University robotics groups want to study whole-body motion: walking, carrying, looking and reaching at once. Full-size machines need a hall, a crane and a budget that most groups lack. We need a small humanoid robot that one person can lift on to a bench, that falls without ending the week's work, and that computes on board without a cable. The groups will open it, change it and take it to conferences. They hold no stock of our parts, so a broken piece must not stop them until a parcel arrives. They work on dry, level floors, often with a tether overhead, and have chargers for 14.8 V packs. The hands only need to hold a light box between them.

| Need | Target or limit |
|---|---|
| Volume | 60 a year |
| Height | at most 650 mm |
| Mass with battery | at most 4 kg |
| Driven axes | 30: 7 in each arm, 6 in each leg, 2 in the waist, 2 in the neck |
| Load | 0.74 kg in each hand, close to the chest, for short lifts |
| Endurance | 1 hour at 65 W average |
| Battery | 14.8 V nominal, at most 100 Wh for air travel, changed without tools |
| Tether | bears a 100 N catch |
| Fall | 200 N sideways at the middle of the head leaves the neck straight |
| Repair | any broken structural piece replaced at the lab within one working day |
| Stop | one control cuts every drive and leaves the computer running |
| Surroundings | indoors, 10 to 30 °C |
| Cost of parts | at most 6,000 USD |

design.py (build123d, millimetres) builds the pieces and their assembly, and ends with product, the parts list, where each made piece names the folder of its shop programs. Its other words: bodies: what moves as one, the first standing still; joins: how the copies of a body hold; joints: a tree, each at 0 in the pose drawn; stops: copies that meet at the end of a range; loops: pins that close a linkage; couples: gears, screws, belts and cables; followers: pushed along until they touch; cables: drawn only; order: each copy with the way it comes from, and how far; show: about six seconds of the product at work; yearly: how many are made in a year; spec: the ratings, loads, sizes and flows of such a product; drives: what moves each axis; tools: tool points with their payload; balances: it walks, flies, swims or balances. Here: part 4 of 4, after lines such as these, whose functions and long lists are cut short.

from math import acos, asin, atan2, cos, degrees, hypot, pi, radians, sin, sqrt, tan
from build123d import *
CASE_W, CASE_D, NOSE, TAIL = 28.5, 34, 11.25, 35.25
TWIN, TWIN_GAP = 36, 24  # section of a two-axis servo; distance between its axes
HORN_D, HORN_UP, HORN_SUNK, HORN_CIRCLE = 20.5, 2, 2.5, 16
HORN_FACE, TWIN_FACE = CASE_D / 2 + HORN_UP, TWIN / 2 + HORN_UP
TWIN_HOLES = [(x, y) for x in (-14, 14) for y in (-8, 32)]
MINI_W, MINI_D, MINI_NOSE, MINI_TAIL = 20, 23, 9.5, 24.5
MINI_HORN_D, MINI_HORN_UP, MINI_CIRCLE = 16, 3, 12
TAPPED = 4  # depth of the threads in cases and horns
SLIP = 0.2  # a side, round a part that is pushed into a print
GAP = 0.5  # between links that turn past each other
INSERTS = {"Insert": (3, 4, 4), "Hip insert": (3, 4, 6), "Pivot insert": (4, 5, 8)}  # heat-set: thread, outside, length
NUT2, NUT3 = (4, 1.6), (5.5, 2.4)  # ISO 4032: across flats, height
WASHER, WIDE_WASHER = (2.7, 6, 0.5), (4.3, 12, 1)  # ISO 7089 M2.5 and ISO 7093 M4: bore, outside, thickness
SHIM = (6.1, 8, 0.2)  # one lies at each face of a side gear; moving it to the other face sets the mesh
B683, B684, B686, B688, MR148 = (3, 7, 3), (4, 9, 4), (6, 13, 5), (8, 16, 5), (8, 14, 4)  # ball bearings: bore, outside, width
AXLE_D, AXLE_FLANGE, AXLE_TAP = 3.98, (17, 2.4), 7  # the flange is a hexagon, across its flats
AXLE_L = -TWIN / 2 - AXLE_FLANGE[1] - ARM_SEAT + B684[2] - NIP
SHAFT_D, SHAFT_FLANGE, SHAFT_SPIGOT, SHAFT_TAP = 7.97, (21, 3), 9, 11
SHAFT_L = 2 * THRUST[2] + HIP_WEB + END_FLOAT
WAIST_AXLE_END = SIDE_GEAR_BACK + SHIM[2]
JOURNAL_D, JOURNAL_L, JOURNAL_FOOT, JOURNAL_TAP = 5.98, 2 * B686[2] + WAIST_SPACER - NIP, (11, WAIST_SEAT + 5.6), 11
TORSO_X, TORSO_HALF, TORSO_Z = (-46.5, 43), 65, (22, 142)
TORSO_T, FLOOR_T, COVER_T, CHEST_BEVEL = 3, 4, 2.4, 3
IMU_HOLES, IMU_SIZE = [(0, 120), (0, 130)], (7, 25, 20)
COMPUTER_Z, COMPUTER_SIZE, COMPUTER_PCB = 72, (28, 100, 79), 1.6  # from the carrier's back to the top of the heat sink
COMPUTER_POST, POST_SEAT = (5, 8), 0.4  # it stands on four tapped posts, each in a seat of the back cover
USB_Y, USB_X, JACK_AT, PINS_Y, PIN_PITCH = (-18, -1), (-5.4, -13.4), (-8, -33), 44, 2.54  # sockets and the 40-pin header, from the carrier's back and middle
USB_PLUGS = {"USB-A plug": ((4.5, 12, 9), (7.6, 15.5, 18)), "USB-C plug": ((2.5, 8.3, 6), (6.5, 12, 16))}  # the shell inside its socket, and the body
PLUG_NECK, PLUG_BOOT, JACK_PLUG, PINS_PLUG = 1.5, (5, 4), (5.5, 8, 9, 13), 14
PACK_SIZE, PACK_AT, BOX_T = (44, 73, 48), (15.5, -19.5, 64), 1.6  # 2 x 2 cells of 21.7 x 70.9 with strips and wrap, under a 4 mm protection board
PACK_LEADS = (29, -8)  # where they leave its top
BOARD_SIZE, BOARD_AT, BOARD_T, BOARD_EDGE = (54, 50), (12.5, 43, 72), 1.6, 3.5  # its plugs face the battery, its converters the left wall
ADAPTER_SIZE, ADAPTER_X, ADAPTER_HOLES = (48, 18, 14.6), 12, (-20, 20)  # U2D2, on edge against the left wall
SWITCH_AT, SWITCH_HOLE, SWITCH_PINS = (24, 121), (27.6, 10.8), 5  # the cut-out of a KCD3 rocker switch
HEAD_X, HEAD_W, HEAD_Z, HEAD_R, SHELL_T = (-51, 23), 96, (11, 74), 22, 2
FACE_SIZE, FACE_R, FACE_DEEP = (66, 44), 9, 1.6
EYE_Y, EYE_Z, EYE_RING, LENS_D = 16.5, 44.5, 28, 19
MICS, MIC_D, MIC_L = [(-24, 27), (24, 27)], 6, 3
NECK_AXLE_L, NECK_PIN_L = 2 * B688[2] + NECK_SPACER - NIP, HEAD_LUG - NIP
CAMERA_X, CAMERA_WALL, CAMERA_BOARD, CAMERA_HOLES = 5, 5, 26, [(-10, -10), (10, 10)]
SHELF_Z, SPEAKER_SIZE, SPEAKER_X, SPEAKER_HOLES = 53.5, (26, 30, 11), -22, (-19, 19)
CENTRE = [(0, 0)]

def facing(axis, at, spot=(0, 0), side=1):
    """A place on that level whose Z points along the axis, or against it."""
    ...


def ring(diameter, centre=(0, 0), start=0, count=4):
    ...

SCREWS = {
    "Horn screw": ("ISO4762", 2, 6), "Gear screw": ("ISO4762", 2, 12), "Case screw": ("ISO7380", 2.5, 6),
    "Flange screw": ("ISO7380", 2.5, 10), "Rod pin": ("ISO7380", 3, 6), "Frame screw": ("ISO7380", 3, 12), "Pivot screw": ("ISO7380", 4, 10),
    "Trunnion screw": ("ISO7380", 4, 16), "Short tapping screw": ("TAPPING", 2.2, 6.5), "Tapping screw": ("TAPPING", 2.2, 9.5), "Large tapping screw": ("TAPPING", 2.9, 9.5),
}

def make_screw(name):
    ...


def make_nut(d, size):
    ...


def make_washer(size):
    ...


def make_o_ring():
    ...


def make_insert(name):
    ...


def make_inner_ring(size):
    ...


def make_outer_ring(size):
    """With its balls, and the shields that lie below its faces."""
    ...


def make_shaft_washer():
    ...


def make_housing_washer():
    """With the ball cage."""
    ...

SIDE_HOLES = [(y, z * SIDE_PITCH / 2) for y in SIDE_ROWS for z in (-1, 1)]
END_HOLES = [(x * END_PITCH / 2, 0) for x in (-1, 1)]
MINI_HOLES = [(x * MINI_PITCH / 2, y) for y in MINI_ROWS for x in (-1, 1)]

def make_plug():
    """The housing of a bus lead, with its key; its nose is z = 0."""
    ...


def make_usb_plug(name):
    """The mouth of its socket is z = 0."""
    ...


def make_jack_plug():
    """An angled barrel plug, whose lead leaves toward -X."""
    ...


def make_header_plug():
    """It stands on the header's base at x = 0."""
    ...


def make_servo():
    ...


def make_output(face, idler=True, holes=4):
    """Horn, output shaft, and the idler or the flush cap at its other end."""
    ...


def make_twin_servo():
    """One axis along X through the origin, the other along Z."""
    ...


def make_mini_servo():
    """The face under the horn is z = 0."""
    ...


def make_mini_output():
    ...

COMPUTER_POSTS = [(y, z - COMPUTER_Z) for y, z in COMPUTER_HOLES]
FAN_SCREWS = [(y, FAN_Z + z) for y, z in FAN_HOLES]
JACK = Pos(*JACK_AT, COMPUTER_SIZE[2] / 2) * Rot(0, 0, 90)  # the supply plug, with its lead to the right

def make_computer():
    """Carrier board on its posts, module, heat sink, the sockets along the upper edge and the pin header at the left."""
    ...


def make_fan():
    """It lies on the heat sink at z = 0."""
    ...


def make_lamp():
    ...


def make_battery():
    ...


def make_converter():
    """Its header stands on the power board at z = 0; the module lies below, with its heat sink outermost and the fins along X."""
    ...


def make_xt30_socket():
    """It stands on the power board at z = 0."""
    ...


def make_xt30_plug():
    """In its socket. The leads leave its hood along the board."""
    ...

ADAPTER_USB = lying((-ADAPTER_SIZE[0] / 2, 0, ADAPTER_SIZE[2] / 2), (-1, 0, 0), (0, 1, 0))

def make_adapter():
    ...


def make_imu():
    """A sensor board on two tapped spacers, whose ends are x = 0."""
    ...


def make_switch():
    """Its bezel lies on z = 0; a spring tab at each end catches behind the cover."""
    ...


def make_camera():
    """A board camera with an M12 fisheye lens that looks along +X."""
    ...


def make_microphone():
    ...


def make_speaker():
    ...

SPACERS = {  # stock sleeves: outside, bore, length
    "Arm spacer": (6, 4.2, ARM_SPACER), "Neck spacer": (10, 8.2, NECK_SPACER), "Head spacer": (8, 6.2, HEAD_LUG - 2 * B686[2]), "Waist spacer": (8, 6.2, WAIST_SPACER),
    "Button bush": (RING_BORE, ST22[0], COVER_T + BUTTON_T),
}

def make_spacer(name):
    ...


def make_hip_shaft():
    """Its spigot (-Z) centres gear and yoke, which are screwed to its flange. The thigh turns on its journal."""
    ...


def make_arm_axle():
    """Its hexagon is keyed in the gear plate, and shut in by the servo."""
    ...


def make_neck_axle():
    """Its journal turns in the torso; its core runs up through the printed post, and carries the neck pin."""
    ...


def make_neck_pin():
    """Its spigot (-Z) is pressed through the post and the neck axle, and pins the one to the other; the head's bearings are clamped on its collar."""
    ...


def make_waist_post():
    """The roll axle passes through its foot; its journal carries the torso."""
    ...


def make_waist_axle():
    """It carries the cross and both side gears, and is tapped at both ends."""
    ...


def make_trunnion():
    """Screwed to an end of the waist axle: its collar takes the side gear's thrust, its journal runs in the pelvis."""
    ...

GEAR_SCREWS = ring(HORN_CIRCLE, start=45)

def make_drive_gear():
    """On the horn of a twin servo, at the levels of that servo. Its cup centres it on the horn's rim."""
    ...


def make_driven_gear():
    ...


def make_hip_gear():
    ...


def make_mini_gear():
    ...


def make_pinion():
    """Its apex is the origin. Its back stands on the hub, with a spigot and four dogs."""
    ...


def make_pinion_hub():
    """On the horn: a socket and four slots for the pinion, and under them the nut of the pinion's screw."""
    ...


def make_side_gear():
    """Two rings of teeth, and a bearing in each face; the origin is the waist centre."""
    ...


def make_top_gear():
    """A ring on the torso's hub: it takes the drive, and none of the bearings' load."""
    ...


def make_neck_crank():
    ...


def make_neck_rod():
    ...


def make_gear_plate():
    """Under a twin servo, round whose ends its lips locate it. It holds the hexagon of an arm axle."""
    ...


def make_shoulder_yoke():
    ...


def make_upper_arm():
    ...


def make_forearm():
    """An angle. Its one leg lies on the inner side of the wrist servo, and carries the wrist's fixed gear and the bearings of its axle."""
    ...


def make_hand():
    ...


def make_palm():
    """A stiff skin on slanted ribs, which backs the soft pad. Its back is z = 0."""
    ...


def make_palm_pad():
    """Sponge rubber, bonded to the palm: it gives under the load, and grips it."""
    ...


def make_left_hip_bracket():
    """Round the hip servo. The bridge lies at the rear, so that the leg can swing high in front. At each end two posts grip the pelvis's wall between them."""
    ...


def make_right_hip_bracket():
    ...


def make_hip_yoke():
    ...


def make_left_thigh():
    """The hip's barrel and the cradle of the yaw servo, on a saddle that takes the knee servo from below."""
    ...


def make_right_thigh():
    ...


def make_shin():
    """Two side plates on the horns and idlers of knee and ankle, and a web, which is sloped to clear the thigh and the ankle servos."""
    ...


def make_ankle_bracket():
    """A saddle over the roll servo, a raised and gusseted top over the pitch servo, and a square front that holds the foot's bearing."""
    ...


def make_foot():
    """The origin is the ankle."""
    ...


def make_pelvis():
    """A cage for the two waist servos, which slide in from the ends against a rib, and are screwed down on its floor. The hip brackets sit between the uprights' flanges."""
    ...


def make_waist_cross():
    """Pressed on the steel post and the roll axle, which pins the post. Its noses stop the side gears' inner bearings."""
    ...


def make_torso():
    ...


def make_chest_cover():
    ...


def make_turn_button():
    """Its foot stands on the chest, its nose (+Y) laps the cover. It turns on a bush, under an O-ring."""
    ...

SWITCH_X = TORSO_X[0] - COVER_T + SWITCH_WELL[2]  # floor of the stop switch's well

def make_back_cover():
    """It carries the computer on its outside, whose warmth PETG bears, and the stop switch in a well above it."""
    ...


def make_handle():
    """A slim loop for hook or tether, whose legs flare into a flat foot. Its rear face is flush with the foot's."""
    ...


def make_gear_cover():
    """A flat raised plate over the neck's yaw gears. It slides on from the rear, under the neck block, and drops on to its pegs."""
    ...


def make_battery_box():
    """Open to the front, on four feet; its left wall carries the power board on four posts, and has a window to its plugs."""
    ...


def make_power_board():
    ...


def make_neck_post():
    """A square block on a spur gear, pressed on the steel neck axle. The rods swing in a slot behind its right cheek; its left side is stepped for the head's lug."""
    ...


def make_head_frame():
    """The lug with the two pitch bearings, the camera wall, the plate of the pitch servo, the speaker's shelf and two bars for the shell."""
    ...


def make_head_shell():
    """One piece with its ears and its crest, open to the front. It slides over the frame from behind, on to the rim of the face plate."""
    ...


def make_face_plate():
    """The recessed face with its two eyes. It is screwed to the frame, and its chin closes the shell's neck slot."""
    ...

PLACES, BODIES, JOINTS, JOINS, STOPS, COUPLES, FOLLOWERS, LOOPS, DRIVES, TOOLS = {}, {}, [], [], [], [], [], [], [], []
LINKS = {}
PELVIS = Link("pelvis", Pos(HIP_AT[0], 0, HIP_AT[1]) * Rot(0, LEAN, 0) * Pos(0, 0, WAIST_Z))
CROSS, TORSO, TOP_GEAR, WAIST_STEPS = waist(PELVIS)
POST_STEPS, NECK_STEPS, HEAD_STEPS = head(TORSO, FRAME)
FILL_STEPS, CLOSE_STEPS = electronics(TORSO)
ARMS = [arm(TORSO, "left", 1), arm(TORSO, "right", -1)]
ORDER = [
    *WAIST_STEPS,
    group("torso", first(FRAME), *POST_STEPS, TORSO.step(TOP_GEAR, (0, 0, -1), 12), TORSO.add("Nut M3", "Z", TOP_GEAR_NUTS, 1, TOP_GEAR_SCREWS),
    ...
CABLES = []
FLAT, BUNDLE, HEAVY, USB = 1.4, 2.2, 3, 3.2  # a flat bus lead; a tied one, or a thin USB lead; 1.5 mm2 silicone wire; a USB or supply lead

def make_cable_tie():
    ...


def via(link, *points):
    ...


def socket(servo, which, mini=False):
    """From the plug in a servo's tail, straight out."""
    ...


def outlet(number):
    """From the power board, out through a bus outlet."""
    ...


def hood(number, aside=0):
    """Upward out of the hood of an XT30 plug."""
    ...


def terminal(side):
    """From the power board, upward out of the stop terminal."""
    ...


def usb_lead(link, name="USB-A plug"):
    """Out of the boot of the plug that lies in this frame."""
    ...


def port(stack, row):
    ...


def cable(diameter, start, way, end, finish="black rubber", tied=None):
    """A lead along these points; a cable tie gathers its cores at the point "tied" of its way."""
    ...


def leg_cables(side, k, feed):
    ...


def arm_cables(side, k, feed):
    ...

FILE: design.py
def body_cables():
    yaw, _, skull, pitch = LINKS["head"]
    front, rear = LINKS["front waist"], LINKS["rear waist"]
    adapter, computer, board = LINKS["electronics"]
    leg_cables("right", -1, outlet(0) + via(TORSO, (30.3, 27, 60.8), (29, 22.3, 56.5), (25, 21.3, 48), (20, 22, 40), (11, 22, 35), (-7, 16, 35), (-14, -2, 36), (-15, -20, 36), (-18, -28, 31)))
    arm_cables("right", -1, outlet(1) + via(TORSO, (24.4, 28.5, 62.7), (24, 25, 69), (23, 24.5, 88), (22, 15, 98), (23, -12, 102), (33, -26, 104)))
    cable(FLAT, outlet(2), via(TORSO, (18.3, 28, 60.7), (16.5, 23.5, 55), (11, 23, 48), (2, 28, 44.8), (-9, 33.5, 41), (-17, 35, 33), (-19, 35, 24), (-28, 33, 9), (-44, 21, 4), (-60, 13, 5))
          + via(PELVIS, (-74, 3, -14), (-60, 0, -33), (-44, 0, -36.5)), socket(rear, 1, True))
    cable(FLAT, socket(rear, 0, True), via(PELVIS, (-43, 0, -50), (-38, 0, -58), (-20, 0, -58.5), (20, 0, -58.5), (39, 0, -58), (48, 0, -49), (46, 0, -39.5), (41, 0, -36.8)), socket(front, 1, True))
    cable(FLAT, outlet(3), via(TORSO, (12.5, 28.5, 60), (13, 26, 54), (15, 28.5, 46.5), (19, 36, 43), (21, 43, 44.8), (20.5, 47, 49.5), (17, 50.8, 52.5), (13, 54, 50.5)), via(adapter, *[(0, ADAPTER_SIZE[1] / 2 + out, ADAPTER_SIZE[2] / 2) for out in (0, 1)]))
    leg_cables("left", 1, outlet(4) + via(TORSO, (6.3, 28, 60.7), (4, 24, 56), (-1, 23, 49), (-8, 24.5, 43), (-16, 28.5, 34)))
    arm_cables("left", 1, outlet(5) + via(TORSO, (0.8, 28.5, 62.7), (2.5, 25.5, 69), (4, 28, 84), (5, 35.5, 95), (11, 38, 103), (24, 34, 107), (33, 30, 107.5)))
    cable(FLAT, outlet(6), via(TORSO, (-5.2, 28.5, 62.7), (-3, 25.5, 69), (-1, 27, 84), (-1, 33, 96), (-0.5, 33.5, 104), (0.3, 30.2, 110), (1.5, 30, 116), (-0.5, 28.8, 120.4)), socket(yaw, 0, True))
    cable(FLAT, socket(yaw, 1, True), via(TORSO, (-4, 29.3, 130), (-9, 30, 130.3), (-15, 27.5, 131.5), (-19, 24.5, 135), (-20, 23, 142), (-22, 28, 154), (-23, 40, 162), (-17, 44, 172), (-13, 34, 176), (-16, 20, 174))
          + via(skull, (-28, 10, 10), (-39, 9, 19), (-46, 9, 25), (-45, 9, 31)), socket(pitch, 1, True))

    # battery, stop switch and computer
    for side, finish in ((1, "black rubber"), (-1, "red rubber")):
        x, y = PACK_LEADS[0] + 2 * side, PACK_LEADS[1]
        way = [(x, 2, 100.5), (31, 17, 102.5), (30.6, 27.5, 97)] if side > 0 else [(x, 2, 99), (27.5, 15, 99.5), (29.5, 24.3, 95)]
        cable(HEAVY, via(TORSO, *[(x, y + out / 3, PACK_AT[2] + PACK_SIZE[2] / 2 + out) for out in (0, 3)]), via(TORSO, *way), hood(0, -side * (HEAVY / 2 + SLIP)), finish)
    for side in (-1, 1):
        y = SWITCH_AT[0] - SWITCH_PINS * side
        way = [(13, 28.5, 100), (5, 23, 105), (-8, 19.5, 109), (-17, y, 117)] if side > 0 else [(8, 30.5, 97), (0, 28, 103.5), (-9, 27.5, 108.5), (-17, y - GAP, 117)]
        cable(HEAVY, terminal(side), via(TORSO, *way), via(TORSO, *[(SWITCH_X + out, y, SWITCH_AT[1]) for out in (17, 18)]), "red rubber")
    jack = via(computer.at(JACK), *[(-JACK_PLUG[3] - out, 0, JACK_PLUG[3] - JACK_PLUG[2] / 2) for out in (0, 1)])
    cable(USB, hood(3), via(TORSO, (-5.5, 30.5, 95), (-6, 37, 101.5), (-8, 46, 102.5), (-11, 54, 96.5), (-13.5, 57, 86), (-19, 57, 72), (-30, 56, 57), (-46, 55.5, 48), (-62, 53, 38), (-71, 36, 27), (-74, 0, 24), (-78, -28, 25),
                              (-90, -44, 31), (-100, -49, 46), (-99, -53, 66), (-88, -58, 88), (-75, -61, 105), (-67, -57, 116)), jack, "#c2185b rubber")
    cable(USB, usb_lead(adapter.at(ADAPTER_USB), "USB-C plug"), via(TORSO, (-47, 55, 37.5), (-60, 58, 33), (-74, 61, 40), (-81, 60, 62), (-84, 54, 92), (-84, 44, 118), (-79, 31, 140), (-74, 18, 150), (-71, 6, 149)),
          port(1, 1))

    # cameras, microphones, speaker and inertial sensor: the leads arch over the handle, and lie in loops that let the neck turn
    for k in (-1, 1):
        edge = EYE_Z - CAMERA_BOARD / 2
        way = [(-61, -16, 146), (-60, -4, 155), (-60, 14, 157), (-57, 31, 156), (-47, 37, 158), (-37, 27, 162), (-38, 6, 168), (-33, -10, 175), (-22, -14, 179), (-8, -15, 176)] if k < 0 else \
              [(-61.5, 1.5, 143.5), (-60, 13, 149), (-64, 38, 147), (-62, 60, 156), (-42, 66, 166), (-12, 61, 168), (2, 40, 171)]
        inside = [(-18, -15, 10), (-7, -16, 14.5), (2.5, -16.5, 17), (7.5, -16.5, 23.5)] if k < 0 else [(-8, 29, 6), (4, 26.5, 6.5), (11.5, 22, 10.5), (11, 17.5, 19)]
        cable(BUNDLE, port(0, 0) if k < 0 else port(1, 0), via(TORSO, *way) + via(skull, *inside), via(skull, *[(CAMERA_X + BOARD_T + out, EYE_Y * k, edge - down) for out, down in ((0, 0), (0.8, 3))]))
        back = HEAD_X[1] - FACE_DEEP - SHELL_T - MIC_L
        for dy, finish in ((-1, "red rubber"), (1, "black rubber")):
            y = MICS[1][0] * k + dy
            cable(0.8, via(skull, *[(back - out, y, MICS[1][1]) for out in (0, 2)]), [], via(skull, *[(CAMERA_X + BOARD_T + out, y - 3 * k, edge + 2) for out in (0, 2)]), finish)
    cable(BUNDLE, port(0, 1), via(TORSO, (-69, -15.5, 145), (-67, -4, 154), (-68, 16, 156), (-66, 36, 154), (-56, 45, 158), (-46, 36, 165), (-43, 16, 171), (-35, 1, 175), (-22, -6, 175.5), (-11, -6, 176))
          + via(skull, (-29, -5, 14), (-37, -7, 26), (-46, -8, 47), (-44, -8, 56)), via(skull, *[(SPEAKER_X - SPEAKER_SIZE[0] / 2 - out, -8, SHELF_Z + 6) for out in (0, 3)]))
    sensor = (TORSO_X[1] - TORSO_T - 2.7, 9, (IMU_HOLES[0][1] + IMU_HOLES[1][1]) / 2 - 9)
    pins = via(computer, *[(-COMPUTER_PCB - PIN_PITCH - PINS_PLUG - out, PINS_Y, 8 * PIN_PITCH) for out in (0, 1)])
    cable(FLAT, via(TORSO, sensor, (*sensor[:2], sensor[2] - 2)), via(TORSO, (31, 10, 108.5), (6, 11, 111), (-12, 12, 113), (-22, 18, 110), (-28, 30, 105), (-32, 44, 105), (-40, 53, 109), (-52, 56, 112), (-66, 54, 110), (-77, 49, 104), (-80.5, 45.5, 97.5), (-78, 44.2, 93)), pins)


body_cables()


def copies(name, piece):
    return [place * piece for place in PLACES[name]]


if __name__ == "__main__":
    assembly = Compound(children=[
        *copies("Pelvis", make_pelvis()),  # Pelvis
        *copies("Waist cross", make_waist_cross()),  # Waist cross
        *copies("Waist pinion", make_pinion()),  # Waist pinion
        *copies("Pinion hub", make_pinion_hub()),  # Pinion hub
        *copies("Side gear", make_side_gear()),  # Side gear
        *copies("Top gear", make_top_gear()),  # Top gear
        *copies("Torso frame", make_torso()),  # Torso frame
        *copies("Chest cover", make_chest_cover()),  # Chest cover
        *copies("Turn button", make_turn_button()),  # Turn button
        *copies("Back cover", make_back_cover()),  # Back cover
        *copies("Handle", make_handle()),  # Handle
        *copies("Gear cover", make_gear_cover()),  # Gear cover
        *copies("Battery box", make_battery_box()),  # Battery box
        *copies("Neck post", make_neck_post()),  # Neck post
        *copies("Neck crank", make_neck_crank()),  # Neck crank
        *copies("Neck rod", make_neck_rod()),  # Neck rod
        *copies("Head frame", make_head_frame()),  # Head frame
        *copies("Face plate", make_face_plate()),  # Face plate
        *copies("Head shell", make_head_shell()),  # Head shell
        *copies("Servo gear", make_mini_gear()),  # Servo gear
        *copies("Shoulder yoke", make_shoulder_yoke()),  # Shoulder yoke
        *copies("Gear plate", make_gear_plate()),  # Gear plate
        *copies("Drive gear", make_drive_gear()),  # Drive gear
        *copies("Driven gear", make_driven_gear()),  # Driven gear
        *copies("Upper arm", make_upper_arm()),  # Upper arm
        *copies("Forearm", make_forearm()),  # Forearm
        *copies("Hand", make_hand()),  # Hand
        *copies("Palm", make_palm()),  # Palm
        *copies("Palm pad", make_palm_pad()),  # Palm pad
        *copies("Left hip bracket", make_left_hip_bracket()),  # Left hip bracket
        *copies("Right hip bracket", make_right_hip_bracket()),  # Right hip bracket
        *copies("Hip yoke", make_hip_yoke()),  # Hip yoke
        *copies("Hip gear", make_hip_gear()),  # Hip gear
        *copies("Left thigh", make_left_thigh()),  # Left thigh
        *copies("Right thigh", make_right_thigh()),  # Right thigh
        *copies("Shin", make_shin()),  # Shin
        *copies("Ankle bracket", make_ankle_bracket()),  # Ankle bracket
        *copies("Foot", make_foot()),  # Foot
        *copies("Hip shaft", make_hip_shaft()),  # Hip shaft
        *copies("Arm axle", make_arm_axle()),  # Arm axle
        *copies("Waist post", make_waist_post()),  # Waist post
        *copies("Waist axle", make_waist_axle()),  # Waist axle
        *copies("Waist trunnion", make_trunnion()),  # Waist trunnion
        *copies("Neck axle", make_neck_axle()),  # Neck axle
        *copies("Neck pin", make_neck_pin()),  # Neck pin
        *copies("Power board", make_power_board()),  # Power board
        *copies("Arm spacer", make_spacer("Arm spacer")),  # Arm spacer
        *copies("Neck spacer", make_spacer("Neck spacer")),  # Neck spacer
        *copies("Head spacer", make_spacer("Head spacer")),  # Head spacer
        *copies("Waist spacer", make_spacer("Waist spacer")),  # Waist spacer
        *copies("Button bush", make_spacer("Button bush")),  # Button bush
        *copies("XC330", make_mini_servo()),  # XC330
        *copies("XC330 output", make_mini_output()),  # XC330 output
        *copies("XC430", make_servo()),  # XC430
        *copies("XC430 output", make_output(HORN_FACE, idler=False)),  # XC430 output
        *copies("XM430", make_servo()),  # XM430
        *copies("XM430 output", make_output(HORN_FACE, holes=8)),  # XM430 output
        *copies("Arm servo", make_twin_servo()),  # Arm servo
        *copies("Arm servo output", make_output(TWIN_FACE)),  # Arm servo output
        *copies("Wrist servo output", make_output(TWIN_FACE, idler=False)),  # Wrist servo output
        *copies("Shoulder servo", make_twin_servo()),  # Shoulder servo
        *copies("Shoulder servo output", make_output(TWIN_FACE)),  # Shoulder servo output
        *copies("Hip servo", make_twin_servo()),  # Hip servo
        *copies("Hip servo output", make_output(TWIN_FACE)),  # Hip servo output
        *copies("Computer", make_computer()),  # Computer
        *copies("Computer fan", make_fan()),  # Computer fan
        *copies("Computer lamp", make_lamp()),  # Computer lamp
        *copies("Battery", make_battery()),  # Battery
        *copies("Converter", make_converter()),  # Converter
        *copies("Bus adapter", make_adapter()),  # Bus adapter
        *copies("Inertial sensor", make_imu()),  # Inertial sensor
        *copies("Stop switch", make_switch()),  # Stop switch
        *copies("Camera", make_camera()),  # Camera
        *copies("Microphone", make_microphone()),  # Microphone
        *copies("Speaker", make_speaker()),  # Speaker
        *copies("Bearing 683 outer ring", make_outer_ring(B683)),  # Bearing 683 outer ring
        *copies("Bearing 683 inner ring", make_inner_ring(B683)),  # Bearing 683 inner ring
        *copies("Bearing 684 outer ring", make_outer_ring(B684)),  # Bearing 684 outer ring
        *copies("Bearing 684 inner ring", make_inner_ring(B684)),  # Bearing 684 inner ring
        *copies("Bearing 686 outer ring", make_outer_ring(B686)),  # Bearing 686 outer ring
        *copies("Bearing 686 inner ring", make_inner_ring(B686)),  # Bearing 686 inner ring
        *copies("Bearing 688 outer ring", make_outer_ring(B688)),  # Bearing 688 outer ring
        *copies("Bearing 688 inner ring", make_inner_ring(B688)),  # Bearing 688 inner ring
        *copies("Bearing MR148 outer ring", make_outer_ring(MR148)),  # Bearing MR148 outer ring
        *copies("Bearing MR148 inner ring", make_inner_ring(MR148)),  # Bearing MR148 inner ring
        *copies("Thrust shaft washer", make_shaft_washer()),  # Thrust shaft washer
        *copies("Thrust housing washer", make_housing_washer()),  # Thrust housing washer
        *copies("Insert", make_insert("Insert")),  # Insert
        *copies("Hip insert", make_insert("Hip insert")),  # Hip insert
        *copies("Pivot insert", make_insert("Pivot insert")),  # Pivot insert
        *copies("Nut M3", make_nut(3, NUT3)),  # Nut M3
        *copies("Nut M2", make_nut(2, NUT2)),  # Nut M2
        *copies("Washer", make_washer(WASHER)),  # Washer
        *copies("Wide washer", make_washer(WIDE_WASHER)),  # Wide washer
        *copies("Shim", make_washer(SHIM)),  # Shim
        *copies("O-ring", make_o_ring()),  # O-ring
        *copies("Horn screw", make_screw("Horn screw")),  # Horn screw
        *copies("Gear screw", make_screw("Gear screw")),  # Gear screw
        *copies("Case screw", make_screw("Case screw")),  # Case screw
        *copies("Rod pin", make_screw("Rod pin")),  # Rod pin
        *copies("Pivot screw", make_screw("Pivot screw")),  # Pivot screw
        *copies("Flange screw", make_screw("Flange screw")),  # Flange screw
        *copies("Frame screw", make_screw("Frame screw")),  # Frame screw
        *copies("Trunnion screw", make_screw("Trunnion screw")),  # Trunnion screw
        *copies("Short tapping screw", make_screw("Short tapping screw")),  # Short tapping screw
        *copies("Tapping screw", make_screw("Tapping screw")),  # Tapping screw
        *copies("Large tapping screw", make_screw("Large tapping screw")),  # Large tapping screw
        *copies("Bus plug", make_plug()),  # Bus plug
        *copies("USB-A plug", make_usb_plug("USB-A plug")),  # USB-A plug
        *copies("USB-C plug", make_usb_plug("USB-C plug")),  # USB-C plug
        *copies("Power plug", make_jack_plug()),  # Power plug
        *copies("XT30 socket", make_xt30_socket()),  # XT30 socket
        *copies("XT30 plug", make_xt30_plug()),  # XT30 plug
        *copies("Header plug", make_header_plug()),  # Header plug
        *copies("Cable tie", make_cable_tie()),  # Cable tie
    ])

PRINTED = [
    "Pelvis", "Waist cross", "Waist pinion", "Pinion hub", "Side gear", "Top gear", "Torso frame", "Chest cover", "Turn button", "Back cover", "Handle", "Gear cover", "Battery box",
    "Neck post", "Neck crank", "Neck rod", "Head frame", "Face plate", "Head shell", "Servo gear", "Shoulder yoke", "Gear plate", "Drive gear", "Driven gear",
    "Upper arm", "Forearm", "Hand", "Palm", "Left hip bracket", "Right hip bracket", "Hip yoke", "Hip gear", "Left thigh", "Right thigh",
    "Shin", "Ankle bracket", "Foot",
]
BLACK = "#1c1c1e plastic"


def folder(name):
    return name.lower().replace(" ", "_")


def tapped(d, axis, mouth, floor, spots):
    return [{"male": False, "d": d, "pitch": {2: 0.4, 2.5: 0.45, 3: 0.5, 4: 0.7}[d], "from": list(facing(axis, mouth, spot).position), "to": list(facing(axis, floor, spot).position)} for spot in spots]


def both_faces(d, axis, face, spots):
    return [thread for side in (-1, 1) for thread in tapped(d, axis, side * face, side * (face - TAPPED), spots)]


def servo_pieces(name, bought, grams, case_threads, horn_threads, outputs=1):
    return {name: {"bought": bought, "finish": "#242426 plastic", "grams": grams - 4 * outputs, "threads": case_threads},
            name + " output": {"bought": bought, "finish": "#303033 plastic", "grams": 4, "threads": horn_threads}}


CASE_THREADS = both_faces(2.5, "X", CASE_W / 2, SIDE_HOLES) + tapped(2.5, "Y", -NOSE, TAPPED - NOSE, END_HOLES) + tapped(2.5, "Y", TAIL, TAIL - TAPPED, END_HOLES)
TWIN_THREADS = (both_faces(2.5, "Z", TWIN / 2, TWIN_HOLES), both_faces(2, "Z", TWIN_FACE, ring(HORN_CIRCLE)))
ARM_SERVO, STRONG_TWIN = [f"Dynamixel {kind}-W250-T two-axis bus servo 12 V 2.8 A, 257:1" for kind in ("2XL430", "2XC430")]
COMPUTER = "Jetson Orin NX 16 GB computer on its carrier board, with heat sink, lit fan and power lamp, 9 to 19 V 15 W"
PIECES = {
    **{name: {"folder": folder(name), "material": "PETG" if name in ("Palm", "Back cover") else "PLA", "finish": BLACK} for name in PRINTED},
    **{name: {"bought": f"round spacer sleeve {outside:g} x {bore:g} x {length:g}", "material": "aluminium 6061-T6", "finish": "aluminium", "grams": round(0.0027 * pi / 4 * (outside ** 2 - bore ** 2) * length, 1)}
       for name, (outside, bore, length) in SPACERS.items()},
    "Arm axle": {"folder": "arm_axle", "material": "alloy steel 42CrMo4", "finish": "steel", "threads": tapped(2.5, "Z", AXLE_L, AXLE_L - AXLE_TAP, CENTRE)},
    "Waist post": {"folder": "waist_post", "material": "alloy steel 42CrMo4", "finish": "steel", "threads": tapped(4, "Z", JOURNAL_L, JOURNAL_L - JOURNAL_TAP, CENTRE)},
    "Hip shaft": {"folder": "hip_shaft", "material": "stainless steel 303", "finish": "stainless steel",
                  "threads": tapped(4, "Z", SHAFT_L, SHAFT_L - SHAFT_TAP, CENTRE) + tapped(2.5, "Z", -SHAFT_FLANGE[1], 0, GEAR_SCREWS)},
    "Waist axle": {"folder": "waist_axle", "material": "alloy steel 42CrMo4", "finish": "steel",
                   "threads": [thread for side in (-1, 1) for thread in tapped(4, "Z", side * WAIST_AXLE_END, side * (WAIST_AXLE_END - JOURNAL_TAP), CENTRE)]},
    "Waist trunnion": {"folder": "waist_trunnion", "material": "stainless steel 303", "finish": "stainless steel"},
    **{name: {"folder": folder(name), "material": "alloy steel 42CrMo4", "finish": "steel", "threads": tapped(4, "Z", end, end - JOURNAL_TAP, CENTRE)}
       for name, end in (("Neck axle", NECK_AXLE_L), ("Neck pin", NECK_PIN_L))},
    "Palm pad": {"folder": "palm_pad", "material": "foam", "finish": "black rubber"},
    "Power board": {"folder": "power_board", "material": "FR4", "finish": "green"},
    **servo_pieces("XC330", "Dynamixel XC330-T288-T bus servo 12 V 0.8 A, 288:1", 23, tapped(2, "Z", 0, -TAPPED, MINI_HOLES) + tapped(2, "Z", -MINI_D, TAPPED - MINI_D, MINI_HOLES),
                   tapped(2, "Z", MINI_HORN_UP, MINI_HORN_UP - TAPPED, ring(MINI_CIRCLE))),
    **servo_pieces("XC430", "Dynamixel XC430-T240BB-T bus servo 12 V 1.4 A, 245:1", 65, CASE_THREADS, tapped(2, "Z", HORN_FACE, HORN_FACE - TAPPED, ring(HORN_CIRCLE))),
    **servo_pieces("XM430", "Dynamixel XM430-W210-T bus servo 12 V 2.3 A, 213:1, with idler", 82, CASE_THREADS, both_faces(2, "Z", HORN_FACE, ring(HORN_CIRCLE, count=8))),
    **servo_pieces("Arm servo", ARM_SERVO, 98, *TWIN_THREADS, 2),
    "Wrist servo output": {"bought": ARM_SERVO, "finish": "#242426 plastic", "grams": 4, "threads": tapped(2, "Z", TWIN_FACE, TWIN_FACE - TAPPED, ring(HORN_CIRCLE))},
    **servo_pieces("Shoulder servo", STRONG_TWIN, 102, *TWIN_THREADS, 2),
    **servo_pieces("Hip servo", STRONG_TWIN, 102, *TWIN_THREADS, 2),
    "Bus plug": {"bought": "JST EHR-3 plug 3 A, on its bus lead", "finish": "#4a4a4a plastic", "grams": 0.2},
    **{name: {"bought": f"{name} 5 V, on its lead", "finish": "black plastic", "grams": 3} for name in USB_PLUGS},
    "Power plug": {"bought": "angled barrel plug 5.5 x 2.5, 5 A, on its lead", "finish": "black plastic", "grams": 3},
    "XT30 socket": {"bought": "XT30UPB board connector 30 A peak", "finish": "#f0c419 plastic", "grams": 1},
    "XT30 plug": {"bought": "angled XT30 plug 30 A peak, on its leads", "finish": "#f0c419 plastic", "grams": 1.5},
    "Header plug": {"bought": "2 x 4 socket housing at 2.54 mm, on the sensor's lead", "finish": "black plastic", "grams": 0.5},
    "Cable tie": {"bought": "nylon cable tie 2.5 mm, cut short", "finish": "black plastic", "grams": 0.1},
    "Computer": {"bought": COMPUTER, "finish": "#2b2f33 plastic", "grams": 162,
                 "threads": tapped(2.5, "X", COMPUTER_POST[1], COMPUTER_POST[1] - TAPPED - 1, COMPUTER_POSTS) + tapped(3, "X", -COMPUTER_SIZE[0], 8 - COMPUTER_SIZE[0], FAN_SCREWS)},
    "Computer fan": {"bought": COMPUTER, "finish": "#2f4fd8 plastic", "grams": 12.8},
    "Computer lamp": {"bought": COMPUTER, "finish": "white plastic", "grams": 0.2},
    "Battery": {"bought": "lithium-ion battery pack 4S1P 21700, 14.8 V 5 Ah 25 A, with protection board and thermistor", "finish": "blue plastic", "grams": 330},
    "Converter": {"bought": "step-down converter module with heat sink, 10 to 24 V in, 12 V 15 A out (22 A peak), low dropout (follows its input below 12.4 V), on a 2 x 6 pin header", "finish": "#1f4f9a plastic", "grams": 18},
    "Bus adapter": {"bought": "U2D2 USB to TTL bus adapter 5 V", "finish": "dark grey plastic", "grams": 9, "threads": tapped(2, "Z", 0, TAPPED, [(x, 0) for x in ADAPTER_HOLES])},
    "Inertial sensor": {"bought": "BNO085 inertial sensor board 3.3 V on M2.5 spacers", "finish": "#1f4f9a plastic", "grams": 4,
                        "threads": tapped(2.5, "X", 0, -TAPPED, [(0, z - (IMU_HOLES[0][1] + IMU_HOLES[1][1]) / 2) for _, z in IMU_HOLES])},
    "Stop switch": {"bought": "rocker switch 25 A at 18 V DC, snap-in, as the stop switch", "finish": "red plastic", "grams": 5},
    "Camera": {"bought": "USB fisheye board camera 5 V 1 W", "finish": "#0c0c10 plastic", "grams": 12},
    "Microphone": {"bought": "electret microphone capsule 6 mm 3 V", "finish": "aluminium", "grams": 0.3},
    "Speaker": {"bought": "boxed speaker 4 ohm 3 W with USB amplifier 5 V", "finish": "black plastic", "grams": 14},
    **{f"Bearing {kind} {part} ring": {"bought": f"BEARING {kind}"} for kind in ("683", "684", "686", "688") for part in ("outer", "inner")},
    **{f"Thrust {part} washer": {"bought": "thrust ball bearing F8-16M, 8 x 16 x 5", "material": "bearing steel 100Cr6", "finish": "steel", "grams": 2} for part in ("shaft", "housing")},
    **{f"Bearing MR148 {part} ring": {"bought": "ball bearing MR148ZZ, 8 x 14 x 4", "material": "bearing steel 100Cr6", "finish": "steel", "grams": grams} for part, grams in (("outer", 1.4), ("inner", 0.7))},
    **{name: {"bought": f"INSERT M{thread}x{length}"} for name, (thread, _, length) in INSERTS.items()},
    "Nut M3": {"bought": "ISO4032 M3"}, "Nut M2": {"bought": "ISO4032 M2"}, "Washer": {"bought": "ISO7089 M2.5"}, "O-ring": {"bought": "ORING 4x1"},
    "Shim": {"bought": "shim washer 6 x 8 x 0.2", "material": "stainless steel 304", "finish": "stainless steel", "grams": 0.03},
    "Wide washer": {"bought": "wide washer ISO 7093, 4.3 x 12 x 1", "material": "stainless steel 304", "finish": "stainless steel", "grams": 0.8},
    **{name: {"bought": f"{standard} {'' if standard == 'TAPPING' else 'M'}{d}x{length}", "finish": "zinc steel"} for name, (standard, d, length) in SCREWS.items()},
}


def pose(seconds, **angles):
    """A step of the show. A pair gives the left and the right joint."""
    move = {}
    for name, value in angles.items():
        name = name.replace("_", " ")
        move.update({"left " + name: value[0], "right " + name: value[1]} if isinstance(value, tuple) else {name: value})
    return {"move": move, "seconds": seconds}


SHOW = [
    {"light": True, "seconds": 0.4},
    pose(0.8, hip_pitch=(45, 0), knee=(65, 0), ankle_pitch=(-20, 0), hip_roll=(8, 0), ankle_roll=(-8, 0), hip_yaw=(-12, 0), shoulder_pitch=(-20, 40), shoulder_roll=(12, 12), waist_yaw=12, neck_yaw=-12),
    pose(0.5, hip_pitch=(0, 0), knee=(0, 0), ankle_pitch=(0, 0), hip_roll=(0, 0), ankle_roll=(0, 0), hip_yaw=(0, 0), shoulder_pitch=(0, 0), waist_yaw=0, neck_yaw=0),
    pose(0.8, hip_pitch=(0, 45), knee=(0, 65), ankle_pitch=(0, -20), hip_roll=(0, 8), ankle_roll=(0, -8), hip_yaw=(0, -12), shoulder_pitch=(40, -20), waist_yaw=-12, neck_yaw=12),
    pose(0.5, hip_pitch=(0, 0), knee=(0, 0), ankle_pitch=(0, 0), hip_roll=(0, 0), ankle_roll=(0, 0), hip_yaw=(0, 0), shoulder_pitch=(20, 20), waist_yaw=0, neck_yaw=0),
    pose(0.9, shoulder_pitch=(65, 65), shoulder_roll=(35, 35), shoulder_yaw=(-25, -25), elbow_roll=(-20, -20), wrist_pitch=(-64, -64), neck_pitch=25),
    pose(0.7, shoulder_roll=(8, 8), elbow_yaw=(20, 20), wrist_roll=(-35, -35)),
    pose(1.1, waist_yaw=-35, waist_roll=-8, neck_yaw=-45, neck_pitch=-10, shoulder_pitch=(15, 150), shoulder_roll=(10, 25), shoulder_yaw=(0, 0), elbow_yaw=(0, 0), wrist_roll=(0, 30)),
    pose(1.1, waist_yaw=0, waist_roll=0, neck_yaw=0, neck_pitch=0, shoulder_pitch=(0, 0), shoulder_roll=(0, 0), elbow_roll=(0, 0), wrist_pitch=(0, 0), wrist_roll=(0, 0)),
]

product = {
    "name": "Humanoid robot", "yearly": 60, "balances": True,
    "pieces": PIECES, "bodies": BODIES, "joins": JOINS, "joints": JOINTS, "stops": STOPS, "loops": LOOPS, "couples": COUPLES, "followers": FOLLOWERS, "drives": DRIVES, "tools": TOOLS,
    "cables": CABLES, "order": ORDER, "show": SHOW,
    "spec": {"grams": 3400, "volts": 14.8, "watts": 65, "run_hours": 1},
}
